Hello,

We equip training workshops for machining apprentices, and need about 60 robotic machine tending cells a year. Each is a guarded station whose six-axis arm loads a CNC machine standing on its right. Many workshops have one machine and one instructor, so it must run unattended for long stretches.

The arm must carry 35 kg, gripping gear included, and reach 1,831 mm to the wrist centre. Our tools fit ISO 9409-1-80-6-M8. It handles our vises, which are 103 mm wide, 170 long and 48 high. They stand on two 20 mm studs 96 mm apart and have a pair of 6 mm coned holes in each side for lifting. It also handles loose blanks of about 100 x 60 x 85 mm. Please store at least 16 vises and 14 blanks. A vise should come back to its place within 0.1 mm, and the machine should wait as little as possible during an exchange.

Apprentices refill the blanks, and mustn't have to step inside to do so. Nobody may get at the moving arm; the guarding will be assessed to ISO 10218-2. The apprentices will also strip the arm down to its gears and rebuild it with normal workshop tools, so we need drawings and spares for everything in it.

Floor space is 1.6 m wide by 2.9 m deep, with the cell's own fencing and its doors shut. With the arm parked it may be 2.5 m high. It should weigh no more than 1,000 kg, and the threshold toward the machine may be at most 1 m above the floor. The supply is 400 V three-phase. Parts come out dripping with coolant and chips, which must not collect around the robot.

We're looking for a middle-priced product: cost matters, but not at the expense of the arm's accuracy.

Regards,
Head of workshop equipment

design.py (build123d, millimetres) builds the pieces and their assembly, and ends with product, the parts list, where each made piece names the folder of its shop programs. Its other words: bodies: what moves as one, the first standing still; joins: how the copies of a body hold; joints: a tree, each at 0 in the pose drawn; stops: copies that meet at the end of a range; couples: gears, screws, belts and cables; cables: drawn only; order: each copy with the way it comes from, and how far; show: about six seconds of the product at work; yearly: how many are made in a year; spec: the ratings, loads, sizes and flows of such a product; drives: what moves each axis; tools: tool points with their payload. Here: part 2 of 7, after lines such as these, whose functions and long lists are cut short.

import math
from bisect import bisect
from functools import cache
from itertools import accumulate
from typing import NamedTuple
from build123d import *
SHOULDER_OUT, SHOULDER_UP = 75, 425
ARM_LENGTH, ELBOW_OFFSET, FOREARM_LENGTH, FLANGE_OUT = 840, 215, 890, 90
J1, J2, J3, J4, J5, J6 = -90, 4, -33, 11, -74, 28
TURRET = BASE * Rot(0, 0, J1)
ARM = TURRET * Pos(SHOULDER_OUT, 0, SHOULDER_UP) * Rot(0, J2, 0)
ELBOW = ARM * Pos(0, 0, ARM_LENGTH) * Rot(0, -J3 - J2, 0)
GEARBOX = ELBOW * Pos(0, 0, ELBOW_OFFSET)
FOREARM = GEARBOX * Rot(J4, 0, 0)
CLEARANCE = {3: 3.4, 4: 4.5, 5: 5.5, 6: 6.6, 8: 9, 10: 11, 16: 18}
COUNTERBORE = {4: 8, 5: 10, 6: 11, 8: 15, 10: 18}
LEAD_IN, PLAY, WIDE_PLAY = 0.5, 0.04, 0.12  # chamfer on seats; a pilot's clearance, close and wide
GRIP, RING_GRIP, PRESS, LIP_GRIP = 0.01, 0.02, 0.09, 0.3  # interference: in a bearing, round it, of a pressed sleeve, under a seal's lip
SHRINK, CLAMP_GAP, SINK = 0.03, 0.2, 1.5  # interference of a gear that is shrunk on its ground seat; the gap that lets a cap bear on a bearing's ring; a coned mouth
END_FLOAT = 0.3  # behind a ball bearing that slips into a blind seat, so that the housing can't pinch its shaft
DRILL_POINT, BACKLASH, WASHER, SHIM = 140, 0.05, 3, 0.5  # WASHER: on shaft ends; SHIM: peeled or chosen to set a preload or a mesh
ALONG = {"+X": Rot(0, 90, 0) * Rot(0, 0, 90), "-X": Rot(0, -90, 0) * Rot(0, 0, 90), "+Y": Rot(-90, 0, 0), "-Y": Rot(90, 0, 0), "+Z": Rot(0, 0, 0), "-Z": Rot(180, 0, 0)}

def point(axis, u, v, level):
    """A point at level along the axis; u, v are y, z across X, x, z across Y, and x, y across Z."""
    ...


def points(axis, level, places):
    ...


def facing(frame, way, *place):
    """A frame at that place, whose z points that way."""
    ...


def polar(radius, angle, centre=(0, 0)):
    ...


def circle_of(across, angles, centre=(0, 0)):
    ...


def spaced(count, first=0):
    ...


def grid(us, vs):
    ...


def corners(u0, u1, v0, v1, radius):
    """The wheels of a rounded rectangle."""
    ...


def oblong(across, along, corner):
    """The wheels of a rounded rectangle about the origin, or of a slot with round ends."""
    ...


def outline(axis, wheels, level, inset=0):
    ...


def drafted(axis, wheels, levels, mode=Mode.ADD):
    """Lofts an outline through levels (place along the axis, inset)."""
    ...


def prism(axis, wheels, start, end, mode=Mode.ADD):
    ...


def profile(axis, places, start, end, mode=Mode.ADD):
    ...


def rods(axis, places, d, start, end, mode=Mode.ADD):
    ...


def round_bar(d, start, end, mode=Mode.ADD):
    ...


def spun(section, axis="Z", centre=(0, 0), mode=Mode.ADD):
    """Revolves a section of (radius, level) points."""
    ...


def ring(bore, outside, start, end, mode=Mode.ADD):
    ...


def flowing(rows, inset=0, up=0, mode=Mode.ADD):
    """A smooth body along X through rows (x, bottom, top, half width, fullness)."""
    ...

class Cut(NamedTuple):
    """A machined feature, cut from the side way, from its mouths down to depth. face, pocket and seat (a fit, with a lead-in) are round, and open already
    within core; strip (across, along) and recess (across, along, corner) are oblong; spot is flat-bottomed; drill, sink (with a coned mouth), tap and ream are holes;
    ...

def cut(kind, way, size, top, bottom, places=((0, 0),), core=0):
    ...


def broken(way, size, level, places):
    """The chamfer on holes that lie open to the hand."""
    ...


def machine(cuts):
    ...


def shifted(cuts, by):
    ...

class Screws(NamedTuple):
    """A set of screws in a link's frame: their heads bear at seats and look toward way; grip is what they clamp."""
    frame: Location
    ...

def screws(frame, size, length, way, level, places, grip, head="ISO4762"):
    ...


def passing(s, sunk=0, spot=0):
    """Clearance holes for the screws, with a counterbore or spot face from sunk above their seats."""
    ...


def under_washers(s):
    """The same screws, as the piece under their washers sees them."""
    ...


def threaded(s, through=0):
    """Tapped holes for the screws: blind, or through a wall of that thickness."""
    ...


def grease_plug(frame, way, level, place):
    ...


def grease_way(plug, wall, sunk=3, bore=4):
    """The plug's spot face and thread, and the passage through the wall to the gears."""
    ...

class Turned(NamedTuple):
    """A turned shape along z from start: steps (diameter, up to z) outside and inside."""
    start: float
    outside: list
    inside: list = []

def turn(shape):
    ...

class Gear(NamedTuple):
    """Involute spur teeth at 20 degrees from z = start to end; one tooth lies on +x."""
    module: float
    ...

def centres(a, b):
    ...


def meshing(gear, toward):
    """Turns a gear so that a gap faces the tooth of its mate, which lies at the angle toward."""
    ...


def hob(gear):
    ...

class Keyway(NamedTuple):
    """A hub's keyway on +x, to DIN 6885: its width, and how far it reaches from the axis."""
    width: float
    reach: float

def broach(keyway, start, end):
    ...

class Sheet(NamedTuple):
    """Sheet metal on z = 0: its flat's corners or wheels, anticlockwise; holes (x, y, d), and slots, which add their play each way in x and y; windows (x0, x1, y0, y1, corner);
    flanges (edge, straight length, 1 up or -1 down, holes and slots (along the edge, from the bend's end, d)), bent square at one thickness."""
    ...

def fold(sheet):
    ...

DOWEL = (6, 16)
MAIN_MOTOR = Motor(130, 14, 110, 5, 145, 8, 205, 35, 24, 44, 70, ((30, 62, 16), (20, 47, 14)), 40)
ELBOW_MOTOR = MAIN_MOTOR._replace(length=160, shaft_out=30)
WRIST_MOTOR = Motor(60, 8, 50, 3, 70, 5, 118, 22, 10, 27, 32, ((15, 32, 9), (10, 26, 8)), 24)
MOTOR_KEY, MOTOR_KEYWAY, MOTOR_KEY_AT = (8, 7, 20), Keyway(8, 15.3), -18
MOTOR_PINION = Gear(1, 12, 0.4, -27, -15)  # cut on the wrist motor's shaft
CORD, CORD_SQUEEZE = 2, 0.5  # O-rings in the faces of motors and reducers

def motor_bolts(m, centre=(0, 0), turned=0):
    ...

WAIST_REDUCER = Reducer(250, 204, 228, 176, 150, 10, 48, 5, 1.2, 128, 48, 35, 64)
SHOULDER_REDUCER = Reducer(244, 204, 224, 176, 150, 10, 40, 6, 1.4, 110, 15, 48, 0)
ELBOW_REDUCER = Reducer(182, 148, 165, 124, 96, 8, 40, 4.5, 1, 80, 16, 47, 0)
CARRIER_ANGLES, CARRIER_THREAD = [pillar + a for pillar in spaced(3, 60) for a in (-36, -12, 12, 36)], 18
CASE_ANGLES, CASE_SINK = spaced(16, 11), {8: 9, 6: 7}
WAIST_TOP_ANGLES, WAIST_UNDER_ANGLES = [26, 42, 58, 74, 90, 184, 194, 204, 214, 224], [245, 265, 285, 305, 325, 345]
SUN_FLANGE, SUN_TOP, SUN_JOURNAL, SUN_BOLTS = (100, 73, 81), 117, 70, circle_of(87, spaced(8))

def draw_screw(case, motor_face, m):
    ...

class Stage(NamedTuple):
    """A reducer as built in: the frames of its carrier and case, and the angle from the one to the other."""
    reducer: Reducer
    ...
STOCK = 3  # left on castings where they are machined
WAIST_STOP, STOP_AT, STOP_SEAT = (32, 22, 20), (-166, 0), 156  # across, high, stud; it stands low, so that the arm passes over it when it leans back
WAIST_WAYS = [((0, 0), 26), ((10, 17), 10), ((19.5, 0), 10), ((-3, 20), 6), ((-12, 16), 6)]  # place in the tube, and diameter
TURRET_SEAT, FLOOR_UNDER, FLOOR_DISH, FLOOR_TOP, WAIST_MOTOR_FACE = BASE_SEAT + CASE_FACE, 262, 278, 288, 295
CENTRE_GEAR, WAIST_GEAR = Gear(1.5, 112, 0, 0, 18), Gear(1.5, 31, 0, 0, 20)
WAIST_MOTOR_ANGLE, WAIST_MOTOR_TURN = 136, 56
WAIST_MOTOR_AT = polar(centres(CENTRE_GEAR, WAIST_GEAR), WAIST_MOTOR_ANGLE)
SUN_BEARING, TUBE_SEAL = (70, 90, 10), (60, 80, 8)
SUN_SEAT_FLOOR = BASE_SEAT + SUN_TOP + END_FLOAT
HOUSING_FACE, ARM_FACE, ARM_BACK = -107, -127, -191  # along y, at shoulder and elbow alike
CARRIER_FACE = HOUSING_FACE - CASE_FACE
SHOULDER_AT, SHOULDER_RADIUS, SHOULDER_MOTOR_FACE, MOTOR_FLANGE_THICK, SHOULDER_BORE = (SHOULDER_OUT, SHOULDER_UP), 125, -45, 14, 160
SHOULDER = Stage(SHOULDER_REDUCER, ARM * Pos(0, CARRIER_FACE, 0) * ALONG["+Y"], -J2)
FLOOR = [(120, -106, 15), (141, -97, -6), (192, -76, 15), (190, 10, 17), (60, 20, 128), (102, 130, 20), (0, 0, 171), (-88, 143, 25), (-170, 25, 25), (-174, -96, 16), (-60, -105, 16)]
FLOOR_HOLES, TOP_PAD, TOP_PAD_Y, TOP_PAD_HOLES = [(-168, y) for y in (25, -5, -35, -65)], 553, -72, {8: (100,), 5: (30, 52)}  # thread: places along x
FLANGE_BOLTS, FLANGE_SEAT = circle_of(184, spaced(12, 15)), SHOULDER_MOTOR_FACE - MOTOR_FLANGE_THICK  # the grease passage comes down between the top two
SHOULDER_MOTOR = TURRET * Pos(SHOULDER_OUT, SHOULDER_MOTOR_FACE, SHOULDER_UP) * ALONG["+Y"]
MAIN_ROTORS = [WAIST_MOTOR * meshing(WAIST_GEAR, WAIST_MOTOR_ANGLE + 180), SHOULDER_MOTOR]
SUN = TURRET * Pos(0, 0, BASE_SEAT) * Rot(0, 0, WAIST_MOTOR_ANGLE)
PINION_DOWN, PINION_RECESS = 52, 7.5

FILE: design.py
DOG_THICK, DOG_HALF, DOG_SEAT, DOG_FLANGE, DOG_TIP = 25, 55, FLOOR_UNDER + 3, 22, (12, STOP_SEAT + 4)  # the dog that meets the waist stop; its tip: half width, height
HARNESS_NOTCH, NOTCH_CLAMP = (-148, -90), (66, 30, 20)
LEAD_CLAMP_AT, LEAD_CLAMP = (44, 74), (62, 16, 42)
LEAD_WAYS = [((-3, 33), 10), ((11, 33), 10), ((-14, 22), 6), ((-14, 33), 6)]  # place across and above its seat, and diameter

WAIST_CASE_SCREWS = screws(TURRET, 10, 65, "+Z", FLOOR_DISH - 1, circle_of(WAIST_REDUCER.case_circle, WAIST_TOP_ANGLES), FLOOR_DISH - 1 - TURRET_SEAT)
WAIST_UNDER_SCREWS = screws(TURRET, 8, 25, "-Z", TURRET_SEAT - 9, circle_of(WAIST_REDUCER.case_circle, WAIST_UNDER_ANGLES), 9)
CENTRE_WHEEL_SCREWS = screws(SUN * Pos(0, 0, SUN_FLANGE[2]), 5, 20, "+Z", 12, SUN_BOLTS, 12)
PINION_SCREW = screws(MAIN_ROTORS[0], 8, 16, "-Z", PINION_RECESS - PINION_DOWN - 2, [(0, 0)], 2.5)
WAIST_MOTOR_SCREWS = screws(TURRET, 8, 30, "+Z", WAIST_MOTOR_FACE + MAIN_MOTOR.plate, motor_bolts(MAIN_MOTOR, WAIST_MOTOR_AT, WAIST_MOTOR_TURN), MAIN_MOTOR.plate)
MOTOR_FLANGE_SCREWS = screws(TURRET, 8, 25, "+Y", SHOULDER_MOTOR_FACE, [(SHOULDER_OUT + u, SHOULDER_UP + v) for u, v in FLANGE_BOLTS], MOTOR_FLANGE_THICK)
SHOULDER_MOTOR_SCREWS = screws(SHOULDER_MOTOR, 8, 25, "+Z", MAIN_MOTOR.plate, motor_bolts(MAIN_MOTOR, turned=45), MAIN_MOTOR.plate)
SHOULDER_CASE_SCREWS = screws(TURRET, 8, 25, "-Y", HOUSING_FACE - 9, circle_of(SHOULDER_REDUCER.case_circle, [-a for a in CASE_ANGLES], SHOULDER_AT), 9)
DOG_SCREWS = screws(TURRET, 10, 35, "-Z", DOG_SEAT - DOG_FLANGE, grid((-STOP_AT[0],), (-42, 42)), DOG_FLANGE)
NOTCH_SCREWS = screws(TURRET, 6, 30, "+Z", FLOOR_TOP + NOTCH_CLAMP[2], [(HARNESS_NOTCH[0] + u, HARNESS_NOTCH[1]) for u in (-26, 26)], NOTCH_CLAMP[2])
LEAD_SCREWS = screws(TURRET, 6, 50, "+Z", WAIST_MOTOR_FACE + LEAD_CLAMP[2] - 6, [(LEAD_CLAMP_AT[0] + u, LEAD_CLAMP_AT[1]) for u in (-24, 24)], LEAD_CLAMP[2] - 6)
# Each gear room has an inlet and an outlet for its grease
WAIST_PLUGS = [grease_plug(TURRET, "+Z", FLOOR_DISH - 2, polar(72, 20)), grease_plug(TURRET, "-X", -121, (12, TURRET_SEAT + 16))]
SHOULDER_PLUGS = [grease_plug(SHOULDER_MOTOR, "+Z", 0, polar(72, 45)), grease_plug(TURRET, "+Z", TOP_PAD - 1, (SHOULDER_OUT, TOP_PAD_Y))]
SHOULDER_SUN_SCREW = draw_screw(SHOULDER.case, SHOULDER_MOTOR_FACE - CARRIER_FACE, MAIN_MOTOR)

TURRET_CUTS = [
    cut("face", "-Z", 256, TURRET_SEAT - STOCK - 1, TURRET_SEAT, core=170),
    cut("seat", "-Z", WAIST_REDUCER.body, TURRET_SEAT, TURRET_SEAT + 6, core=170),
    cut("pocket", "-Z", 188, TURRET_SEAT + 6, TURRET_SEAT + 12, core=170),
    cut("pocket", "-Z", 100, 265, 270, core=72),
    cut("seat", "-Z", SUN_BEARING[1] + GRIP, 270, SUN_SEAT_FLOOR, core=72),
    cut("seat", "-Z", TUBE_SEAL[1], SUN_SEAT_FLOOR, WAIST_MOTOR_FACE, core=72),
    cut("recess", "-Z", (DOG_THICK + 20, 2 * DOG_HALF + 0.5, 8), FLOOR_UNDER, DOG_SEAT, [(-STOP_AT[0], 0)]), *threaded(DOG_SCREWS),
    *threaded(WAIST_UNDER_SCREWS), cut("drill", "-Z", CLEARANCE[10], TURRET_SEAT, FLOOR_TOP + 2, circle_of(WAIST_REDUCER.case_circle, WAIST_TOP_ANGLES)),
    cut("pocket", "+Z", 172, WAIST_MOTOR_FACE + STOCK + 1, WAIST_MOTOR_FACE, [WAIST_MOTOR_AT]),
    cut("seat", "+Z", MAIN_MOTOR.pilot, WAIST_MOTOR_FACE, WAIST_MOTOR_FACE - 6, [WAIST_MOTOR_AT]),
    cut("pocket", "+Z", 56, WAIST_MOTOR_FACE - 6, 238, [WAIST_MOTOR_AT]),
    passing(WAIST_CASE_SCREWS, 22)[0], *threaded(WAIST_MOTOR_SCREWS), *grease_way(WAIST_PLUGS[0], 9), *threaded(NOTCH_SCREWS),
    cut("recess", "+Z", (LEAD_CLAMP[0] + 10, LEAD_CLAMP[1] + 14, 10), WAIST_MOTOR_FACE + STOCK + 1, WAIST_MOTOR_FACE, [LEAD_CLAMP_AT]), *threaded(LEAD_SCREWS),
    cut("tap", "+Z", 8, FLOOR_TOP + 1, FLOOR_TOP - 14, FLOOR_HOLES), broken("+Z", 8, FLOOR_TOP, FLOOR_HOLES),
    *(broken("+Z", size, TOP_PAD, grid(xs, (TOP_PAD_Y,))) for size, xs in TOP_PAD_HOLES.items()), broken("+Z", COUNTERBORE[6], TOP_PAD, [(SHOULDER_OUT, TOP_PAD_Y)]),
    *(cut("tap", "+Z", size, TOP_PAD + 1, TOP_PAD - 10, grid(xs, (TOP_PAD_Y,))) for size, xs in TOP_PAD_HOLES.items()), *grease_way(SHOULDER_PLUGS[1], 46, 2), *grease_way(WAIST_PLUGS[1], 36, 5),
    cut("face", "-Y", 256, HOUSING_FACE - STOCK - 1, HOUSING_FACE, [SHOULDER_AT], core=192),
    cut("seat", "-Y", SHOULDER_REDUCER.body, HOUSING_FACE, HOUSING_FACE + 13, [SHOULDER_AT], core=SHOULDER_BORE - 6),
    cut("seat", "-Y", SHOULDER_BORE, HOUSING_FACE + 13, SHOULDER_MOTOR_FACE - 10, [SHOULDER_AT], core=SHOULDER_BORE - 6), *threaded(SHOULDER_CASE_SCREWS),
    cut("pocket", "+Y", 206, SHOULDER_MOTOR_FACE - 10, FLANGE_SEAT, [SHOULDER_AT], core=SHOULDER_BORE - 6),
    cut("pocket", "+Y", SHOULDER_BORE + 2.7 * CORD, FLANGE_SEAT, FLANGE_SEAT - CORD + CORD_SQUEEZE, [SHOULDER_AT], core=SHOULDER_BORE - 6), *threaded(MOTOR_FLANGE_SCREWS),
]
FLOOR_PINS, HOOD_PINS = [(140, 78), (20, 150), (-112, -78), (-165, 48)], [(178, 330), (-25, 315), (-38, 345), polar(115, 112, SHOULDER_AT)]  # clamping holes
TURRET_JIG = [cut("seat", "+Z", 9, FLOOR_TOP, FLOOR_UNDER - 2, FLOOR_PINS), cut("drill", "-Y", 9, -92, 14, HOOD_PINS[:1]), cut("drill", "-Y", 8, HOUSING_FACE - 4, -30, HOOD_PINS[1:])]


@cache
def turret_hood():
    """The front of the shoulder housing, which stands over the motor's flange and runs down to the floor."""
    with BuildPart() as hood:
        prism("Y", [(*SHOULDER_AT, SHOULDER_RADIUS - 1), (-44, FLOOR_DISH - 2, 9), (194, FLOOR_DISH - 2, 9)], -90, 30)
        split(bisect_by=Plane((SHOULDER_OUT, -30, SHOULDER_UP), z_dir=(-0.3, 1, 0.1)), keep=Keep.BOTTOM)
    return hood.part


@cache
def turret_outside():
    with BuildPart() as turret:
        drafted("Z", FLOOR, [(FLOOR_UNDER, 0), (FLOOR_TOP - 4, 0.8), (FLOOR_TOP - 1, 2.2), (FLOOR_TOP, 5)])
        drafted("Z", [(6, 17, 133), (-6, 17, 133)], [(FLOOR_DISH, 18), (FLOOR_TOP + 1, 12)], Mode.SUBTRACT)
        drafted("Z", [(0, 0, 125)], [(TURRET_SEAT - STOCK, 1.5), (FLOOR_UNDER, 0)])
        drafted("Z", [(*WAIST_MOTOR_AT, 37)], [(TURRET_SEAT + 5, 4), (TURRET_SEAT + 8, 1.2), (FLOOR_UNDER, 0)])
        drafted("Z", [(*HARNESS_NOTCH, 17), (HARNESS_NOTCH[0], HARNESS_NOTCH[1] - 40, 17)], [(FLOOR_UNDER - 1, 0), (FLOOR_TOP + 1, -1)], Mode.SUBTRACT)
        drafted("Z", [(p.X, p.Y, 11) for p in LEAD_SCREWS.seats], [(FLOOR_DISH - 2, 0), (WAIST_MOTOR_FACE + STOCK, 1.5)])
        drafted("Z", corners(-189, -178, -102, -52, 5), [(226, 1.2), (FLOOR_UNDER, 0)])
        drafted("Z", [(*p, 14) for p in motor_bolts(MAIN_MOTOR, WAIST_MOTOR_AT, WAIST_MOTOR_TURN)], [(FLOOR_DISH - 2, 0), (WAIST_MOTOR_FACE + STOCK, 1.5)])
        drafted("Z", [(0, 0, 54)], [(FLOOR_DISH - 2, 0), (WAIST_MOTOR_FACE + STOCK - 0.5, 11)])
        spun([(0, HOUSING_FACE - STOCK), (SHOULDER_RADIUS, HOUSING_FACE - STOCK), (SHOULDER_RADIUS, -48), (SHOULDER_RADIUS - 2, -43.5), (SHOULDER_RADIUS - 6, -42), (0, -42)], "Y", SHOULDER_AT)
        prism("Y", [(128, FLOOR_DISH - 3, 6), (120, 400, 6), (-43, 420, 6), (-48, FLOOR_DISH - 3, 6)], HOUSING_FACE + 1, -44)
        add(turret_hood())
        drafted("Z", corners(18, 116, -92, -56, 10), [(520, -2), (TOP_PAD - 2, 0), (TOP_PAD, 2)])
        drafted("Z", corners(-112, -40, -119, -98, 6), [(FLOOR_UNDER, 0), (333, 1.5), (335, 3.5)])
    return turret.part


@cache
def turret_room():
    with BuildPart() as room:
        spun([(0, -140), (96, -140), (96, HOUSING_FACE + 10), (SHOULDER_BORE / 2 - STOCK, HOUSING_FACE + 10), (SHOULDER_BORE / 2 - STOCK, -56), (104, -56), (106, -53), (106, 50), (0, 50)], "Y", SHOULDER_AT)
        spun([(0, 195), (89, 195), (90, TURRET_SEAT - STOCK), (89, 263), (85, 267), (36, 267), (36, WAIST_MOTOR_FACE + STOCK + 1), (35, 312), (0, 312)])
    return room.part


def make_turret():
    with BuildPart() as turret:
        add(turret_outside())
        add(turret_room(), mode=Mode.SUBTRACT)
        machine(TURRET_JIG + TURRET_CUTS)
    return turret.part


DOG_SIDE = [(DOG_TIP[0], DOG_TIP[1]), (DOG_TIP[0], DOG_TIP[1] + 24), (30, DOG_SEAT - DOG_FLANGE), (DOG_HALF, DOG_SEAT - DOG_FLANGE), (DOG_HALF, DOG_SEAT)]
WAIST_DOG = Sheet(DOG_THICK, [*DOG_SIDE, *((-u, v) for u, v in DOG_SIDE[::-1])])
WAIST_DOG_CUTS = [cut("drill", "+Y", CLEARANCE[10], DOG_SEAT, DOG_SEAT - DOG_FLANGE - 1, [(p.Y, DOG_THICK / 2) for p in DOG_SCREWS.seats])]


def make_waist_dog():
    """It hangs in a recess of the turret's floor, whose ends take the blow."""
    with BuildPart() as dog:
        fold(WAIST_DOG)
        machine(WAIST_DOG_CUTS)
    return dog.part


def make_notch_clamp():
    """Holds the harness where it goes down through the turret's floor; its two halves are drawn as one"""
    long, wide, high = NOTCH_CLAMP
    with BuildPart() as clamp:
        prism("Z", [(-long / 2 + 7, 0, 7), (0, -1, wide / 2 + 2), (long / 2 - 7, 0, 7), (0, 1, wide / 2 + 2)], 0, high)
        round_bar(WAIST_WAYS[0][1], 0, high, Mode.SUBTRACT)
        rods("Z", [(p.X - HARNESS_NOTCH[0], 0) for p in NOTCH_SCREWS.seats], CLEARANCE[6], 0, high, Mode.SUBTRACT)
    return clamp.part


def make_lead_clamp():
    """Holds the leads of J1 and J2 ahead of their plugs; its layers are drawn as one"""
    long, wide, high = LEAD_CLAMP
    with BuildPart() as clamp:
        prism("Z", oblong(long, wide, 3), 0, high)
        for place, d in LEAD_WAYS:
            rods("Y", [place], d, -wide, wide, Mode.SUBTRACT)
        machine(shifted(passing(LEAD_SCREWS, high - LEAD_SCREWS.grip), -Vector(*LEAD_CLAMP_AT, WAIST_MOTOR_FACE)))
    return clamp.part


CENTRE_WHEEL = Turned(0, [(CENTRE_GEAR.tip, CENTRE_GEAR.end)], [(74, CENTRE_GEAR.end)])
CENTRE_WHEEL_CUTS = passing(CENTRE_WHEEL_SCREWS, CENTRE_GEAR.end - 12)


def make_centre_wheel():
    with BuildPart() as wheel:
        turn(CENTRE_WHEEL)
        machine(CENTRE_WHEEL_CUTS)
        hob(CENTRE_GEAR)
    return wheel.part


WAIST_PINION = Turned(0, [(WAIST_GEAR.tip, WAIST_GEAR.end), (40, PINION_DOWN - MAIN_MOTOR.pilot_high - 1)], [(33, PINION_RECESS), (MAIN_MOTOR.shaft, PINION_DOWN - MAIN_MOTOR.pilot_high - 1)])


def make_waist_pinion():
    with BuildPart() as pinion:
        turn(WAIST_PINION)
        broach(MOTOR_KEYWAY, 0, WAIST_PINION.outside[-1][1])
        hob(WAIST_GEAR)
    return pinion.part


MOTOR_FLANGE = Turned(-MOTOR_FLANGE_THICK - 5, [(SHOULDER_BORE - WIDE_PLAY, -MOTOR_FLANGE_THICK), (204, 0)], [(90, -6), (MAIN_MOTOR.pilot, 0)])
MOTOR_FLANGE_CUTS = [cut("drill", "+Z", CLEARANCE[8], 0, -MOTOR_FLANGE_THICK - 1, FLANGE_BOLTS), *threaded(SHOULDER_MOTOR_SCREWS),
                     *grease_way(SHOULDER_PLUGS[0], MOTOR_FLANGE_THICK + 5, 0)]


def make_motor_flange():
    with BuildPart() as flange:
        turn(MOTOR_FLANGE)
        machine(MOTOR_FLANGE_CUTS)
    return flange.part


# ---------------------------------------------------------------- upper arm and J3

ARM_PARTING, ARM_WALL, HEAD_RADII = (ARM_FACE + ARM_BACK) / 2, 9, (126, 93)
ARM_FRONT = [(34, 168), (-6, 270), (-24, 388), (-27, 506), (-9, 620), (20, 706)]
ARM_REAR = [(-134, 790), (-173, 695), (-202, 583), (-214, 471), (-210, 355), (-193, 230), (-164, 112)]
ARM_HEAD_ARCS = (200, 405), (-42, 150)  # where the flanks leave the two heads
ARM_ROOM = [(-66, 200, 70), (-104, 320, 79), (-118, 460, 81), (-103, 600, 78), (-80, 690, 62)]  # the rear wall thickens from 15 toward both heads, and feeds the pads
CORE_HOLES, CORE_PLUG = [(-100, 310), (-120, 460), (-105, 610)], (63, 5)
SHOULDER_BUFFER, BUFFER_AT, BUFFER_SPARE, BUFFER_SEAT = (48, 24, 12), (-31, 176), (-98, 178), ARM_FACE + 4
ARM_PADS, ARM_PAD_TOP = [[(-168, 344), (-174, 391)], [(-174, 543), (-163, 591)]], ARM_FACE + 5
EYE_HOLES, FLANK_LUG = [(-139, 28), (-106, 845)], (-160, -135, 750, 770)
CLAMPS, CLAMP_SEAT = [(-140, 225, -14), (-126, 700, 20)], ARM_BACK - 6  # x, z, lean
HARNESS, HARNESS_OFF, CLAMP_HIGH = WAIST_WAYS[0][1], 34, 50
CLAMP_PLACES = [ARM * Pos(x, CLAMP_SEAT, z) * Rot(0, lean, 0) for x, z, lean in CLAMPS]
ELBOW_STAGE = Stage(ELBOW_REDUCER, ARM * Pos(0, CARRIER_FACE, ARM_LENGTH) * ALONG["+Y"], -J3 - J2)

SHOULDER_CARRIER_SCREWS = screws(ARM, 10, 25, "-Y", CARRIER_FACE - 13, circle_of(SHOULDER_REDUCER.carrier_circle, CARRIER_ANGLES), 13)
ELBOW_CARRIER_SCREWS = screws(ARM, 8, 25, "-Y", CARRIER_FACE - 13.6, circle_of(ELBOW_REDUCER.carrier_circle, CARRIER_ANGLES, (0, ARM_LENGTH)), 13.6)
CLAMP_SCREWS = screws(ARM, 6, 60, "-Y", CLAMP_SEAT - CLAMP_HIGH, [polar(side * 22, -lean, (x, z)) for x, z, lean in CLAMPS for side in (1, -1)], CLAMP_HIGH)
ARM_COUNTERBORES = (22, 18)  # at the shoulder and at the elbow
BUFFER_PAD_TOP, HEAD_DISH = BUFFER_SEAT + 1.5, ARM_BACK + 9

ARM_CUTS = [
    cut("seat", "+Y", SHOULDER_REDUCER.carrier, CARRIER_FACE + STOCK, CARRIER_FACE, core=110),
    cut("seat", "+Y", ELBOW_REDUCER.carrier, CARRIER_FACE + STOCK, CARRIER_FACE, [(0, ARM_LENGTH)], core=66),
    cut("pocket", "+Y", 54, BUFFER_SEAT + 12, BUFFER_SEAT, [BUFFER_AT]), cut("spot", "+Y", 24, BUFFER_SEAT + 4, BUFFER_SEAT, [BUFFER_SPARE]),
    cut("tap", "+Y", 12, BUFFER_SEAT, BUFFER_SEAT - 22, [BUFFER_AT, BUFFER_SPARE]),
    cut("tap", "+Y", 6, ARM_PAD_TOP + 1, ARM_FACE - ARM_WALL - 3, ARM_PADS[0] + ARM_PADS[1]),
    *passing(under_washers(SHOULDER_CARRIER_SCREWS), 13, ARM_COUNTERBORES[0]), *passing(under_washers(ELBOW_CARRIER_SCREWS), 12, ARM_COUNTERBORES[1]),
    cut("seat", "-Y", CORE_PLUG[0], ARM_BACK, ARM_BACK + ARM_WALL + 2, CORE_HOLES, core=CORE_PLUG[0] - 7),
    cut("pocket", "-Y", 72, CLAMP_SEAT - 3, CLAMP_SEAT, [clamp[:2] for clamp in CLAMPS]), *threaded(CLAMP_SCREWS, ARM_WALL + 8),
    *(broken("-Y", size, ARM_BACK, [(p.X, p.Z) for p in s.seats]) for s, size in zip((SHOULDER_CARRIER_SCREWS, ELBOW_CARRIER_SCREWS), ARM_COUNTERBORES)),
    broken("+Y", 6, ARM_PAD_TOP, ARM_PADS[0] + ARM_PADS[1]), broken("+Y", 12, BUFFER_SEAT, [BUFFER_SPARE]), broken("+Y", 24, BUFFER_PAD_TOP, [BUFFER_SPARE]),
]
ARM_PINS = [(-20, 0), (20, 0), (0, ARM_LENGTH)]  # clamping holes
ARM_JIG = [cut("seat", "-Y", 8, HEAD_DISH, CARRIER_FACE, ARM_PINS), *(cut("tap", "-X", 12, x - 8, x + 16, [(ARM_PARTING, z)]) for x, z in EYE_HOLES)]


def arm_outline(level, inset):
    heads = [points("Y", level, circle_of(2 * (r - inset), (a, (a + b) / 2, b), (0, z))) for r, z, (a, b) in zip(HEAD_RADII, (0, ARM_LENGTH), ARM_HEAD_ARCS)]
    edges = [Edge.make_three_point_arc(*head) for head in heads]
    for flank, (leave, reach) in ((ARM_FRONT, (0, 1)), (ARM_REAR, (1, 0))):
        line = [heads[leave][2], *points("Y", level, flank), heads[reach][0]]
        inner = [p + (b - a).cross(Vector(0, 1, 0)).normalized() * inset for a, p, b in zip(line, line[1:], line[2:])]
        ways = points("Y", 0, [polar(1, ARM_HEAD_ARCS[leave][1] + 90), polar(1, ARM_HEAD_ARCS[reach][0] + 90)])
        edges.append(Edge.make_spline([line[0], *inner, line[-1]], ways))
    return Face(Wire(edges))


@cache
def arm_outside():
    back, face = [(0, 21), (2, 15), (6, 9.5), (12, 5), (21, 1.8)], [(10, 1), (5, 2.2), (1.5, 5), (0, 9)]  # from each face: depth, inset
    levels = [*((ARM_BACK + d, i) for d, i in back), (ARM_PARTING, 0), *((ARM_FACE - d, i) for d, i in face)]
    with BuildPart() as arm:
        loft([arm_outline(*level) for level in levels], ruled=True)
        drafted("Y", [(*BUFFER_AT, 30), (*BUFFER_SPARE, 20)], [(ARM_FACE - 2, -2), (BUFFER_PAD_TOP, 2.5)])
        for pad in ARM_PADS:
            drafted("Y", [(*p, 13) for p in pad], [(ARM_FACE - 2, -2), (ARM_PAD_TOP, 3)])
        drafted("Y", [(4, 724, 11), (-45, 730, 12)], [(ARM_FACE - 2, -2), (ARM_FACE + 12, 4)])
        drafted("Y", [(-58, 748, 13), (-80, 752, 13)], [(ARM_FACE - 2, -2), (ARM_FACE + 14, 5)])
        for x, z, lean in CLAMPS:
            drafted("Y", [(*polar(side * 20, -lean, (x, z)), 15) for side in (1, -1)], [(CLAMP_SEAT - 2.5, 4.2), (CLAMP_SEAT + 1, 0.7), (ARM_BACK + 12, -1.5)])
        for x, z in EYE_HOLES:
            drafted("Y", corners(x, x + 30, z - 19, z + 19, 7), [(ARM_PARTING - 17, 4), (ARM_PARTING - 13, 0.6), (ARM_PARTING, 0), (ARM_PARTING + 13, 0.6), (ARM_PARTING + 17, 4)])
        drafted("Y", corners(*FLANK_LUG, 6), [(ARM_PARTING - 13, 4), (ARM_PARTING - 10, 0.6), (ARM_PARTING, 0), (ARM_PARTING + 10, 0.6), (ARM_PARTING + 13, 4)])
        for z, radius in ((0, 58), (ARM_LENGTH, 34)):
            drafted("Y", [(0, z, radius)], [(ARM_BACK - 1, -1), (HEAD_DISH - 2, 2), (HEAD_DISH, 5)], Mode.SUBTRACT)
    return arm.part


@cache
def arm_room():
    """The hollow of the beam with its three core holes, and the two cups that the reducers sink into."""
    with BuildPart() as room:
        back, face = ARM_BACK + ARM_WALL + 24, ARM_FACE - ARM_WALL - 8
        loft([outline("Z", [(x + half - 24, back, 24), (x + half - 8, face, 8), (x - half + 8, face, 8), (x - half + 24, back, 24)], z) for x, z, half in ARM_ROOM])
        for place in CORE_HOLES:
            drafted("Y", [(*place, CORE_PLUG[0] / 2 - 3.5)], [(ARM_BACK - 30, 1.2), (ARM_BACK + 12, -0.3)])
        for r, z, relief in ((SHOULDER_REDUCER, 0, 58), (ELBOW_REDUCER, ARM_LENGTH, 35)):
            cup, floor = r.body / 2 + 2.5, CARRIER_FACE + STOCK
            spun([(0, CARRIER_FACE - 3), (relief - 3, CARRIER_FACE - 3), (relief, floor), (cup - 2, floor), (cup, floor + 2), (cup + 0.5, ARM_FACE), (cup - 0.5, ARM_FACE + 25), (0, ARM_FACE + 25)], "Y", (0, z))
    return room.part


def make_upper_arm():
    with BuildPart() as arm:
        add(arm_outside())
        add(arm_room(), mode=Mode.SUBTRACT)
        machine(ARM_JIG + ARM_CUTS)
    return arm.part


def make_core_plug():
    with BuildPart() as plug:
        round_bar(CORE_PLUG[0] + 0.04, 0, CORE_PLUG[1])
        round_bar(CORE_PLUG[0] - 3, 0, CORE_PLUG[1] - 1.5, Mode.SUBTRACT)
    return plug.part


def make_harness_clamp():
    """Its two halves are drawn as one"""
    with BuildPart() as clamp:
        prism("Z", corners(-30, 30, -CLAMP_HIGH, 0, 4), -15, 15)
        rods("Z", [(0, -HARNESS_OFF)], HARNESS, -15, 15, Mode.SUBTRACT)
        rods("Y", [(-22, 0), (22, 0)], CLEARANCE[6], -CLAMP_HIGH, 0, Mode.SUBTRACT)
    return clamp.part


# ---------------------------------------------------------------- elbow housing and J4

ELBOW_MOTOR_FACE, CAGE_RIM, CAGE_TOP = -62, 20, 94
CAGE = [(-42, -44, 47), (50, 18, 114), (222, 42, 26), (222, 72, 25), (-45, 53, 44)]
CAGE_ROOM = [(-42, -44, 30), (50, 18, 101), (205, 38, 20), (190, 58, 18), (-42, 46, 30)]
CAGE_WINDOW = (-60, -2, -56, 50)
NECK, NECK_ROOM = [(215, 45, 28), (296, 128, 18), (290, 160, 18), (170, 160, 18), (150, 80, 18)], [(205, 48, 16), (272, 122, 14), (266, 160, 14), (186, 160, 14), (172, 60, 14)]
SCOOP_START, SCOOP_FLOOR, GEAR_CASE_FACE, GEAR_CASE_FRONT, NOSE_FRONT, ROLL_CAP_FRONT = 135, 290, 316, 376, 406, 427
SCOOP = [(SCOOP_START, -92, 126, 100, 2.6), (190, -90, 118, 97, 2.5), (255, -89, 100, 92, 2.2), (GEAR_CASE_FACE + 5, -89, 89, 89, 2)]
SCOOP_ROOM = [(SCOOP_START - 12, -86, 120, 94, 2.6), (190, -83, 111, 90, 2.5), (245, -82, 95, 85, 2.25), (SCOOP_FLOOR, -80, 84, 81, 2.1)]
GUARD_SEAT, GUARD_BOLTS = ELBOW_OFFSET + 127, [(155, 0), (190, 0)]
COVER_BOSSES, COVER_BOSS_TOP, COVER_FOOT = [(225, -12), (290, -4)], 102, (236, -184)
HARNESS_HOLE, JUNCTION, JUNCTION_END = (160, 10), 42, -84

JUNCTION_BOLTS, JUNCTION_NECK, JUNCTION_LEAN = circle_of(56, spaced(2, 105), HARNESS_HOLE), (32, 40), 60  # the neck: across, long; it leans toward the wrist
JUNCTION_ROOT = Pos(HARNESS_HOLE[0], HOUSING_FACE + 2, HARNESS_HOLE[1]) * Rot(0, 0, JUNCTION_LEAN) * ALONG["-Y"]

ELBOW_STOP, ELBOW_STOPS, ELBOW_STOP_SEAT = (28, 20, 16), circle_of(216, (5, 24)), HOUSING_FACE + 3  # across, high, stud; each meets one of the arm's two lugs

# The J4 wheel is split: four springs turn its loose rear half, the lash wheel, against the pinion's other flanks with 31 N m, and yield to run-out.
# The front half keeps its own backlash and bears the full torque both ways. A pin holds the halves in line until both shafts stand in mesh in the nose, and is then drawn out rearward
ROLL_GEAR, LASH_GEAR, COUNTER_GEAR, ROLL_WHEEL_GEAR = Gear(1.5, 98, -0.4, 38, 56), Gear(1.5, 98, -0.4, 28.5, 38), Gear(1.5, 12, 0.4, 24, 52), Gear(1, 90, -0.4, 1, 11)
LASH_TAKEN = 2 * BACKLASH  # along the pitch circle
# Each shoulder screw seats on its shoulder, and leaves the lash wheel free to turn under its head
SHOULDER_SCREW_D = 8  # shoulder diameter, h8
SHOULDER_SCREW_L = 20  # shoulder length, +0.25 / 0
SHOULDER_SCREW_M = 6  # thread, major diameter
SHOULDER_SCREW_PITCH = 1  # thread pitch
SHOULDER_SCREW_B = 11  # thread length below the shoulder, neck included
SHOULDER_SCREW_NECK = 4.58  # neck diameter between thread and shoulder
SHOULDER_SCREW_NECKW = 2.6  # neck length, without thread
SHOULDER_SCREW_RELIEF = 2  # grinding relief under the head, where the shoulder doesn't guide
SHOULDER_SCREW_HEAD = 13  # head diameter
SHOULDER_SCREW_K = 5.5  # head height
SHOULDER_SCREW_HEX = 4  # hexagon socket, across flats
SHOULDER_SCREW_SOCKET = 3.3  # socket depth
LASH_CIRCLE, LASH_FLOAT = 106, 0.2
LASH_TURN, COUNTER_TURN = [math.degrees(LASH_TAKEN * share / (gear.module * gear.teeth / 2)) for gear, share in ((LASH_GEAR, 1), (COUNTER_GEAR, -0.5))]
ROLL_ANGLE = -56
COUNTER_AT = polar(centres(ROLL_GEAR, COUNTER_GEAR), ROLL_ANGLE)
ROLL_MOTOR_AT = polar(centres(ROLL_WHEEL_GEAR, MOTOR_PINION), ROLL_ANGLE, COUNTER_AT)
FRONT_BEARING, COUNTER_BEARING, ROLL_SEAL = (80, 120, 16), (12, 37, 12), (90, 110, 10)  # one crossed roller bearing carries the forearm
REAR_SEAL, ROLL_SHIM, SEAL_SLEEVE = (65, 80, 8), (80.2, 92, SHIM), (80, 90, 25)  # the drum clamps the bearing's inner ring through the sleeve
FRONT_BEARING_AT, COUNTER_START, CASE_FLOOR, ROLL_END = 388, 320, 330, 432
GEAR_CASE = [(0, 0, 89), (*ROLL_MOTOR_AT, 43)]
GEAR_CASE_ROOM = [(0, 0, 77.5), (*COUNTER_AT, 49.5), (*ROLL_MOTOR_AT, 14), (*COUNTER_AT, 49.5)]
CASE_DOWELS, NOSE_DOWELS = circle_of(156, (60, 232)), circle_of(166, (42, 222))
ELBOW_MOTOR_PLACE = ELBOW * Pos(0, ELBOW_MOTOR_FACE, 0) * ALONG["+Y"]
ROLL_MOTOR = GEARBOX * Pos(GEAR_CASE_FACE, *ROLL_MOTOR_AT) * ALONG["-X"]
ROLL_SHAFT_PLACE = FOREARM * Pos(GEAR_CASE_FACE, 0, 0) * ALONG["+X"] * Rot(0, 0, ROLL_ANGLE - J4)
COUNTER_PLACE = GEARBOX * Pos(COUNTER_START, *COUNTER_AT) * ALONG["+X"] * meshing(COUNTER_GEAR, ROLL_ANGLE + 180 + COUNTER_TURN)

ELBOW_CASE_SCREWS = screws(ELBOW, 6, 25, "-Y", HOUSING_FACE - 11, circle_of(ELBOW_REDUCER.case_circle, [-a for a in CASE_ANGLES]), 11)
JUNCTION_SCREWS = screws(ELBOW, 4, 12, "-Y", HOUSING_FACE + 2, JUNCTION_BOLTS, 3, "ISO7380")
ELBOW_MOTOR_SCREWS = screws(ELBOW, 8, 30, "+Y", ELBOW_MOTOR_FACE + ELBOW_MOTOR.plate, motor_bolts(ELBOW_MOTOR), ELBOW_MOTOR.plate)
GEAR_CASE_SCREWS = screws(GEARBOX, 8, 30, "+X", CASE_FLOOR - 1, circle_of(126, range(-5, 254, 43)), CASE_FLOOR - 1 - GEAR_CASE_FACE)
ROLL_MOTOR_SCREWS = screws(GEARBOX, 5, 16, "-X", GEAR_CASE_FACE - WRIST_MOTOR.plate, motor_bolts(WRIST_MOTOR, ROLL_MOTOR_AT, ROLL_ANGLE), WRIST_MOTOR.plate)
ELBOW_SUN_SCREW = draw_screw(ELBOW_STAGE.case, ELBOW_MOTOR_FACE - CARRIER_FACE, ELBOW_MOTOR)
LASH_SEAT = LASH_GEAR.start + SHOULDER_SCREW_K
LASH_SCREWS = screws(ROLL_SHAFT_PLACE, SHOULDER_SCREW_M, SHOULDER_SCREW_L + SHOULDER_SCREW_B, "-Z", LASH_SEAT, circle_of(LASH_CIRCLE, spaced(4, 45)), ROLL_GEAR.end + 1 - LASH_SEAT)
ROLL_CAP_SCREWS = screws(GEARBOX, 5, 20, "+X", NOSE_FRONT + 8, circle_of(136, spaced(12, ROLL_ANGLE + 15)), 8)
NOSE_SCREWS = screws(GEARBOX, 5, 25, "+X", GEAR_CASE_FRONT + 10, circle_of(166, range(4, 245, 48)) + circle_of(66, (ROLL_ANGLE - 70, ROLL_ANGLE + 70), ROLL_MOTOR_AT), 10)
LINER_SCREWS = screws(GEARBOX, 5, 12, "-X", SCOOP_FLOOR - 3, circle_of(112, (16, 146, 268)), 3, "ISO7380")
COVER_SCREWS = Screws(GEARBOX, 5, 16, "+Y", [*points("Y", COVER_BOSS_TOP + 6, COVER_BOSSES), point("Y", *COVER_FOOT, CAGE_RIM + 5)], 6)
GUARD_THICK, BRACKET_THICK = 4, 6
GUARD_SCREWS = screws(ELBOW, 5, 12, "+Z", GUARD_SEAT + GUARD_THICK, GUARD_BOLTS, GUARD_THICK, "ISO7380")
TRAY_TOP = CAGE_TOP + 2
VALVE_BOLTS, MODULE_BOLTS, BRACKET_BOLTS = [(58, 4), (112, 4)], [(-38, -88), (-38, -12)], [(41, -26), (41, -10)]
VALVE_SCREWS = screws(ELBOW, 5, 16, "+Z", TRAY_TOP + 6, VALVE_BOLTS + MODULE_BOLTS, 8)
BRACKET_SCREWS = screws(ELBOW, 5, 16, "+Z", TRAY_TOP + BRACKET_THICK, BRACKET_BOLTS, BRACKET_THICK + 2)
ELBOW_PLUG_Y = -87
ELBOW_PLUGS = [grease_plug(ELBOW, "-X", -84, (ELBOW_PLUG_Y, 0)), grease_plug(ELBOW, "-Z", -88, (0, ELBOW_PLUG_Y))]
ROLL_PLUGS = [grease_plug(GEARBOX, "+X", GEAR_CASE_FRONT + 9.5, ROLL_MOTOR_AT), grease_plug(GEARBOX, "-Y", -86.5, (342, 0))]

ELBOW_CUTS = [
    cut("face", "-Y", 188, HOUSING_FACE - 5, HOUSING_FACE, core=104),
    cut("seat", "-Y", ELBOW_REDUCER.body, HOUSING_FACE, HOUSING_FACE + 12, core=104),
    cut("seat", "-Y", ELBOW_MOTOR.pilot, HOUSING_FACE + 12, ELBOW_MOTOR_FACE + 4, core=104), *threaded(ELBOW_CASE_SCREWS),
    cut("pocket", "-Y", 72, HOUSING_FACE - 1, HOUSING_FACE + 5, [HARNESS_HOLE]), cut("pocket", "-Y", JUNCTION, HOUSING_FACE + 5, -88, [HARNESS_HOLE]), *threaded(JUNCTION_SCREWS, 10),
    cut("spot", "-Y", ELBOW_STOP[0] + 1, HOUSING_FACE, ELBOW_STOP_SEAT, ELBOW_STOPS), cut("tap", "-Y", ELBOW_STOP[2], ELBOW_STOP_SEAT, ELBOW_STOP_SEAT + 1.5 * ELBOW_STOP[2] + 4, ELBOW_STOPS),
    cut("recess", "+Y", (134, 134, 20), ELBOW_MOTOR_FACE + STOCK + 1, ELBOW_MOTOR_FACE, core=104),
    *threaded(ELBOW_MOTOR_SCREWS),
    cut("strip", "+Z", (240, 160), CAGE_TOP + 5, CAGE_TOP, [(10, -42)]), *threaded(VALVE_SCREWS), *threaded(BRACKET_SCREWS),
    cut("strip", "+Z", (80, 70), GUARD_SEAT + 5, GUARD_SEAT, [(172, 0)]), *threaded(GUARD_SCREWS, 17),
    *shifted([cut("spot", "+Y", 14, COVER_BOSS_TOP + 4, COVER_BOSS_TOP, COVER_BOSSES), cut("spot", "+Y", 14, CAGE_RIM + 2, CAGE_RIM - 1, [COVER_FOOT]), *threaded(COVER_SCREWS),
              cut("face", "+X", 184, GEAR_CASE_FACE + 5, GEAR_CASE_FACE, core=72), cut("seat", "+X", REAR_SEAL[1], GEAR_CASE_FACE, GEAR_CASE_FACE - REAR_SEAL[2] - 1, core=72),
              *threaded(GEAR_CASE_SCREWS), cut("ream", "+X", DOWEL[0], GEAR_CASE_FACE, GEAR_CASE_FACE - 9, CASE_DOWELS),
              cut("tap", "+X", 5, GEAR_CASE_FACE, SCOOP_FLOOR - 2, [(p.Y, p.Z) for p in LINER_SCREWS.seats])], (0, 0, ELBOW_OFFSET)),
    cut("tap", "-X", 6, -92, -78, [(-92, -28), (-92, 28)]), cut("tap", "-X", 5, -92, -81, [(CAGE_RIM / 2 - 1, 0)]), *grease_way(ELBOW_PLUGS[0], 30, 9), *grease_way(ELBOW_PLUGS[1], 35, 10),
    broken("-X", COUNTERBORE[6], -90.2, [(ELBOW_PLUG_Y, 0)]), broken("-Z", COUNTERBORE[6], -91.2, [(0, ELBOW_PLUG_Y)]),
]
ELBOW_PINS = [(138, 62), (112, -36), (205, 40), (195, 60)]  # clamping holes
ELBOW_JIG = [cut("seat", "-Y", 8, HOUSING_FACE + 2, -88, ELBOW_PINS)]


@cache
def elbow_outside():
    with BuildPart() as elbow:
        drafted("Y", CAGE, [(HOUSING_FACE + 2, 7), (HOUSING_FACE + 4, 3.5), (HOUSING_FACE + 9, 2), (0, 0), (CAGE_RIM - 5, 0.5), (CAGE_RIM - 1.5, 2), (CAGE_RIM, 4.5)])
        drafted("Y", [(0, 0, 91)], [(HOUSING_FACE - STOCK, 0.6), (-82, 0), (-76, 6)])
        drafted("Y", NECK, [(-64, 7), (-61, 3), (-56, 1.5), (0, 0), (CAGE_RIM - 6, 0.6), (CAGE_RIM - 1, 4)])
        flowing(SCOOP, up=ELBOW_OFFSET)
        profile("Z", [(GEAR_CASE_FACE + x, y) for x, y in ((4.5, 0), (2.5, -100), (20, -100), (20, 100), (2.5, 100))], 0, 2 * ELBOW_OFFSET, Mode.SUBTRACT)
        drafted("Y", corners(142, 203, GUARD_SEAT - 22, GUARD_SEAT + STOCK, 6), [(-24, 1), (0, 0), (24, 1)])
        for x, z in COVER_BOSSES:
            drafted("Y", [(x, z + ELBOW_OFFSET, 11)], [(80, 0), (COVER_BOSS_TOP + 2, 2)])
    return elbow.part


@cache
def elbow_room():
    """The motor's cage with its window, the cable way up the neck, and the scoop in which the tool lines gather."""
    with BuildPart() as room:
        drafted("Y", CAGE_ROOM, [(ELBOW_MOTOR_FACE + STOCK, 1), (CAGE_RIM, 0), (CAGE_RIM + 25, 1)])
        drafted("Y", [(100, -50, 8), (205, 38, 19), (190, 57, 17), (100, 67, 8)], [(-96, 5), (-92, 1), (-50, 0.5)])
        drafted("Y", [(*place, 14) for place in ELBOW_STOPS], [(-98, -1), (ELBOW_STOP_SEAT + 1.5 * ELBOW_STOP[2], 0)], Mode.SUBTRACT)
        prism("X", corners(*CAGE_WINDOW, 10), -110, -60)
        rods("Y", [(0, 0)], 104, HOUSING_FACE - 25, -50)
        drafted("Y", NECK_ROOM, [(-55, 4), (-51, 0), (6, 0), (10, 4)])
        flowing(SCOOP_ROOM, up=ELBOW_OFFSET)
        rods("X", [(0, ELBOW_OFFSET)], 72, SCOOP_FLOOR - 5, GEAR_CASE_FACE + 25)
    return room.part


def make_elbow_housing():
    with BuildPart() as elbow:
        add(elbow_outside())
        add(elbow_room(), mode=Mode.SUBTRACT)
        machine(ELBOW_JIG + ELBOW_CUTS)
    return elbow.part


GEAR_CASE_CUTS = [
    cut("strip", "-X", (220, 260), GEAR_CASE_FACE - STOCK - 1, GEAR_CASE_FACE, [(14, -32)]),
    cut("seat", "-X", WRIST_MOTOR.pilot, GEAR_CASE_FACE, GEAR_CASE_FACE + 4, [ROLL_MOTOR_AT]),
    cut("drill", "-X", 18, GEAR_CASE_FACE + 4, CASE_FLOOR + 2, [ROLL_MOTOR_AT]),
    *threaded(ROLL_MOTOR_SCREWS), cut("ream", "-X", DOWEL[0], GEAR_CASE_FACE, GEAR_CASE_FACE + 8.5, CASE_DOWELS),
    cut("strip", "+X", (220, 260), GEAR_CASE_FRONT + STOCK + 1, GEAR_CASE_FRONT, [(14, -32)]),
    cut("seat", "+X", COUNTER_BEARING[1] + GRIP, CASE_FLOOR, COUNTER_START, [COUNTER_AT]), cut("pocket", "+X", 30, COUNTER_START, COUNTER_START - 0.5, [COUNTER_AT]),
    *passing(GEAR_CASE_SCREWS, 3), *threaded(NOSE_SCREWS), cut("ream", "+X", DOWEL[0], GEAR_CASE_FRONT, GEAR_CASE_FRONT - 9, NOSE_DOWELS), *grease_way(ROLL_PLUGS[1], 10, 4),
]


@cache
def gear_case_outside():
    with BuildPart() as case:
        drafted("X", GEAR_CASE, [(GEAR_CASE_FACE - STOCK, 1), (GEAR_CASE_FRONT + STOCK, -0.5)])
    return case.part


@cache
def gear_case_room():
    with BuildPart() as room:
        drafted("X", GEAR_CASE_ROOM, [(CASE_FLOOR, 3.5), (CASE_FLOOR + 2, 1), (GEAR_CASE_FRONT + STOCK, 0), (GEAR_CASE_FRONT + 25, 1)])
        drafted("X", [(0, 0, REAR_SEAL[1] / 2 + 2)], [(GEAR_CASE_FACE - 25, 1), (CASE_FLOOR + 3, -0.3)])
    return room.part


def make_gear_case():
    with BuildPart() as case:
        add(gear_case_outside())
        add(gear_case_room(), mode=Mode.SUBTRACT)
        machine(GEAR_CASE_CUTS)
    return case.part


NOSE_BORE = 108  # the shoulder behind the bearing's outer ring
COUNTER_SEAT_FLOOR = GEAR_CASE_FRONT + COUNTER_BEARING[2] + END_FLOAT
NOSE_CUTS = [
    cut("strip", "-X", (220, 260), GEAR_CASE_FRONT - STOCK - 1, GEAR_CASE_FRONT, [(14, -32)]),
    cut("pocket", "-X", 122, GEAR_CASE_FRONT, FRONT_BEARING_AT - 5, core=NOSE_BORE - 6),
    cut("seat", "-X", COUNTER_BEARING[1] + GRIP, GEAR_CASE_FRONT, COUNTER_SEAT_FLOOR, [COUNTER_AT]),
    cut("pocket", "-X", 30, COUNTER_SEAT_FLOOR, COUNTER_SEAT_FLOOR + 0.5, [COUNTER_AT]),
    cut("ream", "-X", DOWEL[0], GEAR_CASE_FRONT, GEAR_CASE_FRONT + 14, NOSE_DOWELS),
    cut("face", "+X", 156, NOSE_FRONT + STOCK + 1, NOSE_FRONT, core=NOSE_BORE - 6),
    cut("seat", "+X", FRONT_BEARING[1], NOSE_FRONT, FRONT_BEARING_AT, core=NOSE_BORE - 6), cut("pocket", "+X", NOSE_BORE, FRONT_BEARING_AT, FRONT_BEARING_AT - 6, core=NOSE_BORE - 6),
    *passing(NOSE_SCREWS, 14), *threaded(ROLL_CAP_SCREWS), *grease_way(ROLL_PLUGS[0], 9.5),
]


@cache
def nose_outside():
    with BuildPart() as nose:
        drafted("X", GEAR_CASE, [(GEAR_CASE_FRONT - STOCK, -0.5), (GEAR_CASE_FRONT + 9, 0), (GEAR_CASE_FRONT + 11.5, 2.5)])
        spun([(0, GEAR_CASE_FRONT), (78, GEAR_CASE_FRONT), (77, GEAR_CASE_FRONT + 12), (75, NOSE_FRONT + STOCK), (0, NOSE_FRONT + STOCK)], "X")
        drafted("X", [(*COUNTER_AT, 27)], [(GEAR_CASE_FRONT + 8, 0), (GEAR_CASE_FRONT + 19, 4)])
    return nose.part


@cache
def nose_room():
    with BuildPart() as room:
        spun([(0, GEAR_CASE_FRONT - 25), (50.5, GEAR_CASE_FRONT - 25), (51.5, GEAR_CASE_FRONT - STOCK), (50, NOSE_FRONT + 25), (0, NOSE_FRONT + 25)], "X")
    return room.part


def make_gear_case_nose():
    with BuildPart() as nose:
        add(nose_outside())
        add(nose_room(), mode=Mode.SUBTRACT)
        machine(NOSE_CUTS)
    return nose.part


ROLL_CAP = Turned(FRONT_BEARING_AT + FRONT_BEARING[2], [(FRONT_BEARING[1] - WIDE_PLAY, NOSE_FRONT + CLAMP_GAP), (148, NOSE_FRONT + ROLL_CAP_SCREWS.grip), (124, ROLL_CAP_FRONT)],
                  [(NOSE_BORE - 2, ROLL_CAP_FRONT - ROLL_SEAL[2]), (ROLL_SEAL[1], ROLL_CAP_FRONT)])
ROLL_CAP_CUTS = [cut("drill", "-Z", CLEARANCE[5], NOSE_FRONT + CLAMP_GAP, NOSE_FRONT + ROLL_CAP_SCREWS.grip + 1, [(p.Y, p.Z) for p in ROLL_CAP_SCREWS.seats])]


def make_roll_cap():
    """Clamps the J4 bearing's outer ring, and holds its seal."""
    with BuildPart() as cap:
        turn(ROLL_CAP)
        machine(ROLL_CAP_CUTS)
    return cap.part


PASSAGE, DRUM_BOLT_CIRCLE, LASH_PILOT, LASH_HUB = 54, 67, 70, (118, 66)  # the hub that the lash wheel's screws go into: across, up to
ROLL_SHAFT = Turned(-REAR_SEAL[2] - 3, [(REAR_SEAL[0], LASH_GEAR.start - 2), (LASH_PILOT - PLAY, ROLL_GEAR.start), (ROLL_GEAR.tip, ROLL_GEAR.end), LASH_HUB, (ROLL_SHIM[1], FRONT_BEARING_AT - SHIM - GEAR_CASE_FACE),
                                        (FRONT_BEARING[0] + GRIP, ROLL_END - GEAR_CASE_FACE)], [(PASSAGE + 3, ROLL_GEAR.start), (PASSAGE, ROLL_END - GEAR_CASE_FACE)])
LASH_BOLTS = [(p.X, p.Y) for p in LASH_SCREWS.seats]
LASH_SPRING, LASH_SPRING_FREE, LASH_SPRING_ANGLES = (5, 10, 21), 25, spaced(4)  # bore, across, fitted length
SPRING_POCKET, SETTING_PIN, SETTING_PIN_AT = (13, 23, 1.5, 5.2), 5, polar(65, 22.5)  # wide, long, corner, deep


def spring_pockets(way, sense):
    """Each spring lies half in either wheel; sense: 1 where its rear end bears, -1 where its front end does."""
    wide, long, corner, deep = SPRING_POCKET
    middles = [polar(sense * (long - LASH_SPRING[2]) / 2, a + 90, polar(LASH_CIRCLE / 2, a)) for a in LASH_SPRING_ANGLES]
    return [cut("recess", way, (*sizes, corner), ROLL_GEAR.start, ROLL_GEAR.start - deep, middles[k::2]) for k, sizes in enumerate(((wide, long), (long, wide)))]


ROLL_SHAFT_CUTS = [cut("tap", "+Z", 6, ROLL_END - GEAR_CASE_FACE, ROLL_END - GEAR_CASE_FACE - 11, circle_of(DRUM_BOLT_CIRCLE, spaced(12))),
                   *spring_pockets("-Z", 1), cut("drill", "-Z", SETTING_PIN, ROLL_GEAR.start, ROLL_GEAR.end + 1, [SETTING_PIN_AT]),
                   cut("spot", "-Z", SHOULDER_SCREW_D + 0.2, ROLL_GEAR.start, LASH_SEAT + SHOULDER_SCREW_L, LASH_BOLTS),
                   cut("spot", "-Z", CLEARANCE[6], LASH_SEAT + SHOULDER_SCREW_L, ROLL_GEAR.end + 1, LASH_BOLTS), *threaded(LASH_SCREWS, LASH_HUB[1] - ROLL_GEAR.end - 1)]
LASH_WHEEL = Turned(LASH_GEAR.start, [(LASH_GEAR.tip, LASH_GEAR.end)], [(LASH_PILOT, LASH_GEAR.end)])
LASH_WHEEL_CUTS = [cut("spot", "-Z", COUNTERBORE[8], LASH_GEAR.start, LASH_SEAT + LASH_FLOAT, LASH_BOLTS), cut("drill", "-Z", CLEARANCE[8], LASH_SEAT + LASH_FLOAT, LASH_GEAR.end + 1, LASH_BOLTS),
                   cut("drill", "-Z", SETTING_PIN, LASH_GEAR.start, LASH_GEAR.end + 1, [SETTING_PIN_AT]), *spring_pockets("+Z", -1)]
LASH_SPRING_PLACES = [facing(ROLL_SHAFT_PLACE * Rot(0, 0, a), "+Y", LASH_CIRCLE / 2, -LASH_SPRING[2] / 2, ROLL_GEAR.start) for a in LASH_SPRING_ANGLES]


def make_lash_spring():
    """Drawn as a plain tube of its length in mesh"""
    bore, outside, fitted_length = LASH_SPRING
    with BuildPart() as spring:
        ring(bore, outside, 0, fitted_length + math.radians(LASH_TURN) * LASH_CIRCLE / 2)
    return spring.part


def make_shoulder_screw_screw():
    down = (Align.CENTER, Align.CENTER, Align.MAX)
    with BuildPart() as screw:
        with Locations((0, 0, SHOULDER_SCREW_L + SHOULDER_SCREW_K)):
            Cylinder(SHOULDER_SCREW_HEAD / 2, SHOULDER_SCREW_K, align=down)
        chamfer(screw.edges().group_by(Axis.Z)[-1], 0.04 * SHOULDER_SCREW_HEAD)
        with BuildSketch(Plane.XY.offset(SHOULDER_SCREW_L + SHOULDER_SCREW_K)):
            RegularPolygon(SHOULDER_SCREW_HEX / 2, 6, major_radius=False)
        extrude(amount=-SHOULDER_SCREW_SOCKET, mode=Mode.SUBTRACT)
        with Locations((0, 0, SHOULDER_SCREW_L)):
            Cylinder(0.47 * SHOULDER_SCREW_D, SHOULDER_SCREW_RELIEF, align=down)
        with Locations((0, 0, SHOULDER_SCREW_L - SHOULDER_SCREW_RELIEF)):
            Cylinder(SHOULDER_SCREW_D / 2, SHOULDER_SCREW_L - SHOULDER_SCREW_RELIEF, align=down)  # the ground shoulder
        chamfer(screw.edges().group_by(Axis.Z)[0], 0.03 * SHOULDER_SCREW_D)
        Cylinder(SHOULDER_SCREW_NECK / 2, SHOULDER_SCREW_NECKW, align=down)
        with Locations((0, 0, -SHOULDER_SCREW_NECKW)):
            Cylinder(SHOULDER_SCREW_M / 2, SHOULDER_SCREW_B - SHOULDER_SCREW_NECKW, align=down)  # the thread, at its major diameter
        chamfer(screw.edges().group_by(Axis.Z)[0], 0.6 * SHOULDER_SCREW_PITCH)
    return screw.part


def make_lash_wheel():
    with BuildPart() as wheel:
        turn(LASH_WHEEL)
        machine(LASH_WHEEL_CUTS)
        hob(LASH_GEAR)
    return wheel.part


def make_roll_shaft():
    with BuildPart() as shaft:
        turn(ROLL_SHAFT)
        machine(ROLL_SHAFT_CUTS)
        hob(ROLL_GEAR)
    return shaft.part


# The wrist's spur wheels are shrunk on their seats, which carry the peak torque by friction alone; the keys only secure them.
COUNTER_SEAT, COUNTER_KEY, COUNTER_KEY_AT = 15, (5, 5, 10), 18
COUNTERSHAFT = Turned(0, [(COUNTER_BEARING[0] + GRIP, COUNTER_BEARING[2]), (COUNTER_SEAT + SHRINK, COUNTER_GEAR.start), (COUNTER_GEAR.tip, COUNTER_GEAR.end), (COUNTER_SEAT, GEAR_CASE_FRONT - COUNTER_START),
                          (COUNTER_BEARING[0] + GRIP, GEAR_CASE_FRONT - COUNTER_START + COUNTER_BEARING[2])])


def key_seat(key, shaft, middle, deep):
    """A shaft's keyway on +x."""
    return Cut("recess", "+X", [Vector(shaft / 2 + 0.5, 0, middle)], (key[0], key[2], key[0] / 2), deep + 0.5)


COUNTERSHAFT_CUTS = [key_seat(COUNTER_KEY, COUNTER_SEAT, COUNTER_KEY_AT, 3)]


def make_countershaft():
    with BuildPart() as shaft:
        turn(COUNTERSHAFT)
        machine(COUNTERSHAFT_CUTS)
        hob(COUNTER_GEAR)
    return shaft.part


ROLL_WHEEL = Turned(0, [(20, ROLL_WHEEL_GEAR.start), (ROLL_WHEEL_GEAR.tip, ROLL_WHEEL_GEAR.end), (24, COUNTER_GEAR.start - COUNTER_BEARING[2])], [(COUNTER_SEAT, COUNTER_GEAR.start - COUNTER_BEARING[2])])
ROLL_WHEEL_KEYWAY = Keyway(COUNTER_KEY[0], COUNTER_SEAT / 2 + 2.3)


def make_roll_wheel():
    with BuildPart() as wheel:
        turn(ROLL_WHEEL)
        broach(ROLL_WHEEL_KEYWAY, 0, ROLL_WHEEL.outside[-1][1])
        hob(ROLL_WHEEL_GEAR)
    return wheel.part


LINER = [(SCOOP_START + 1, -84, 117, 91, 2.6), (190, -80, 107, 87, 2.5), (245, -77, 89, 80, 2.25), (SCOOP_FLOOR, -68, 70, 69, 2.1)]
LINER_WALL, LINER_PORT = 3, (222, -20)
LINER_ROUND, LINER_LEAN = 2, 20  # inside the floor's corner; the wall's slope there


def funnel(start, floor, inset, radius):
    """The liner's flowing wall from start, rounded into its floor."""
    _, z0, z1, half, power = LINER[-1]
    tangent = radius * math.tan(math.radians(90 - LINER_LEAN) / 2)
    arc = [polar(radius, angle, (-tangent, floor - radius)) for angle in (LINER_LEAN, 45, 70, 90)]
    corner = [(x, z0 - out, z1 + out, half + out, power) for out, x in arc]
    flowing([(start, *LINER[0][1:]), *LINER[1:-1], corner[0]], inset)
    flowing(corner, inset)


@cache
def liner_outside():
    with BuildPart() as liner:
        funnel(LINER[0][0], SCOOP_FLOOR, 0, LINER_ROUND + LINER_WALL)
    return liner.part


@cache
def liner_room():
    with BuildPart() as room:
        funnel(SCOOP_START - 1, SCOOP_FLOOR - LINER_WALL, LINER_WALL, LINER_ROUND)
        rods("X", [(0, 0)], 60, SCOOP_FLOOR - 5, SCOOP_FLOOR)
        rods("X", [(p.Y, p.Z) for p in LINER_SCREWS.seats], CLEARANCE[5], SCOOP_FLOOR - 5, SCOOP_FLOOR)
    return room.part


@cache
def liner_port():
    """Where the wrist motors' leads come up from the neck."""
    with BuildPart() as port:
        drafted("Z", [(*LINER_PORT, 22)], [(-130, -2), (-50, 1)])
    return port.part


def make_scoop_liner():
    """The black funnel that leads the tool lines into the hollow roll shaft."""
    with BuildPart() as liner:
        add(liner_outside())
        add([liner_room(), liner_port()], mode=Mode.SUBTRACT)
    return liner.part


COVER = [(182, -164, 10), (296, -170, 10), (386, -152, 10), (400, -92, 10), (388, -4, 10), (276, 38, 10), (176, -6, 10), (142, -44, 10)]
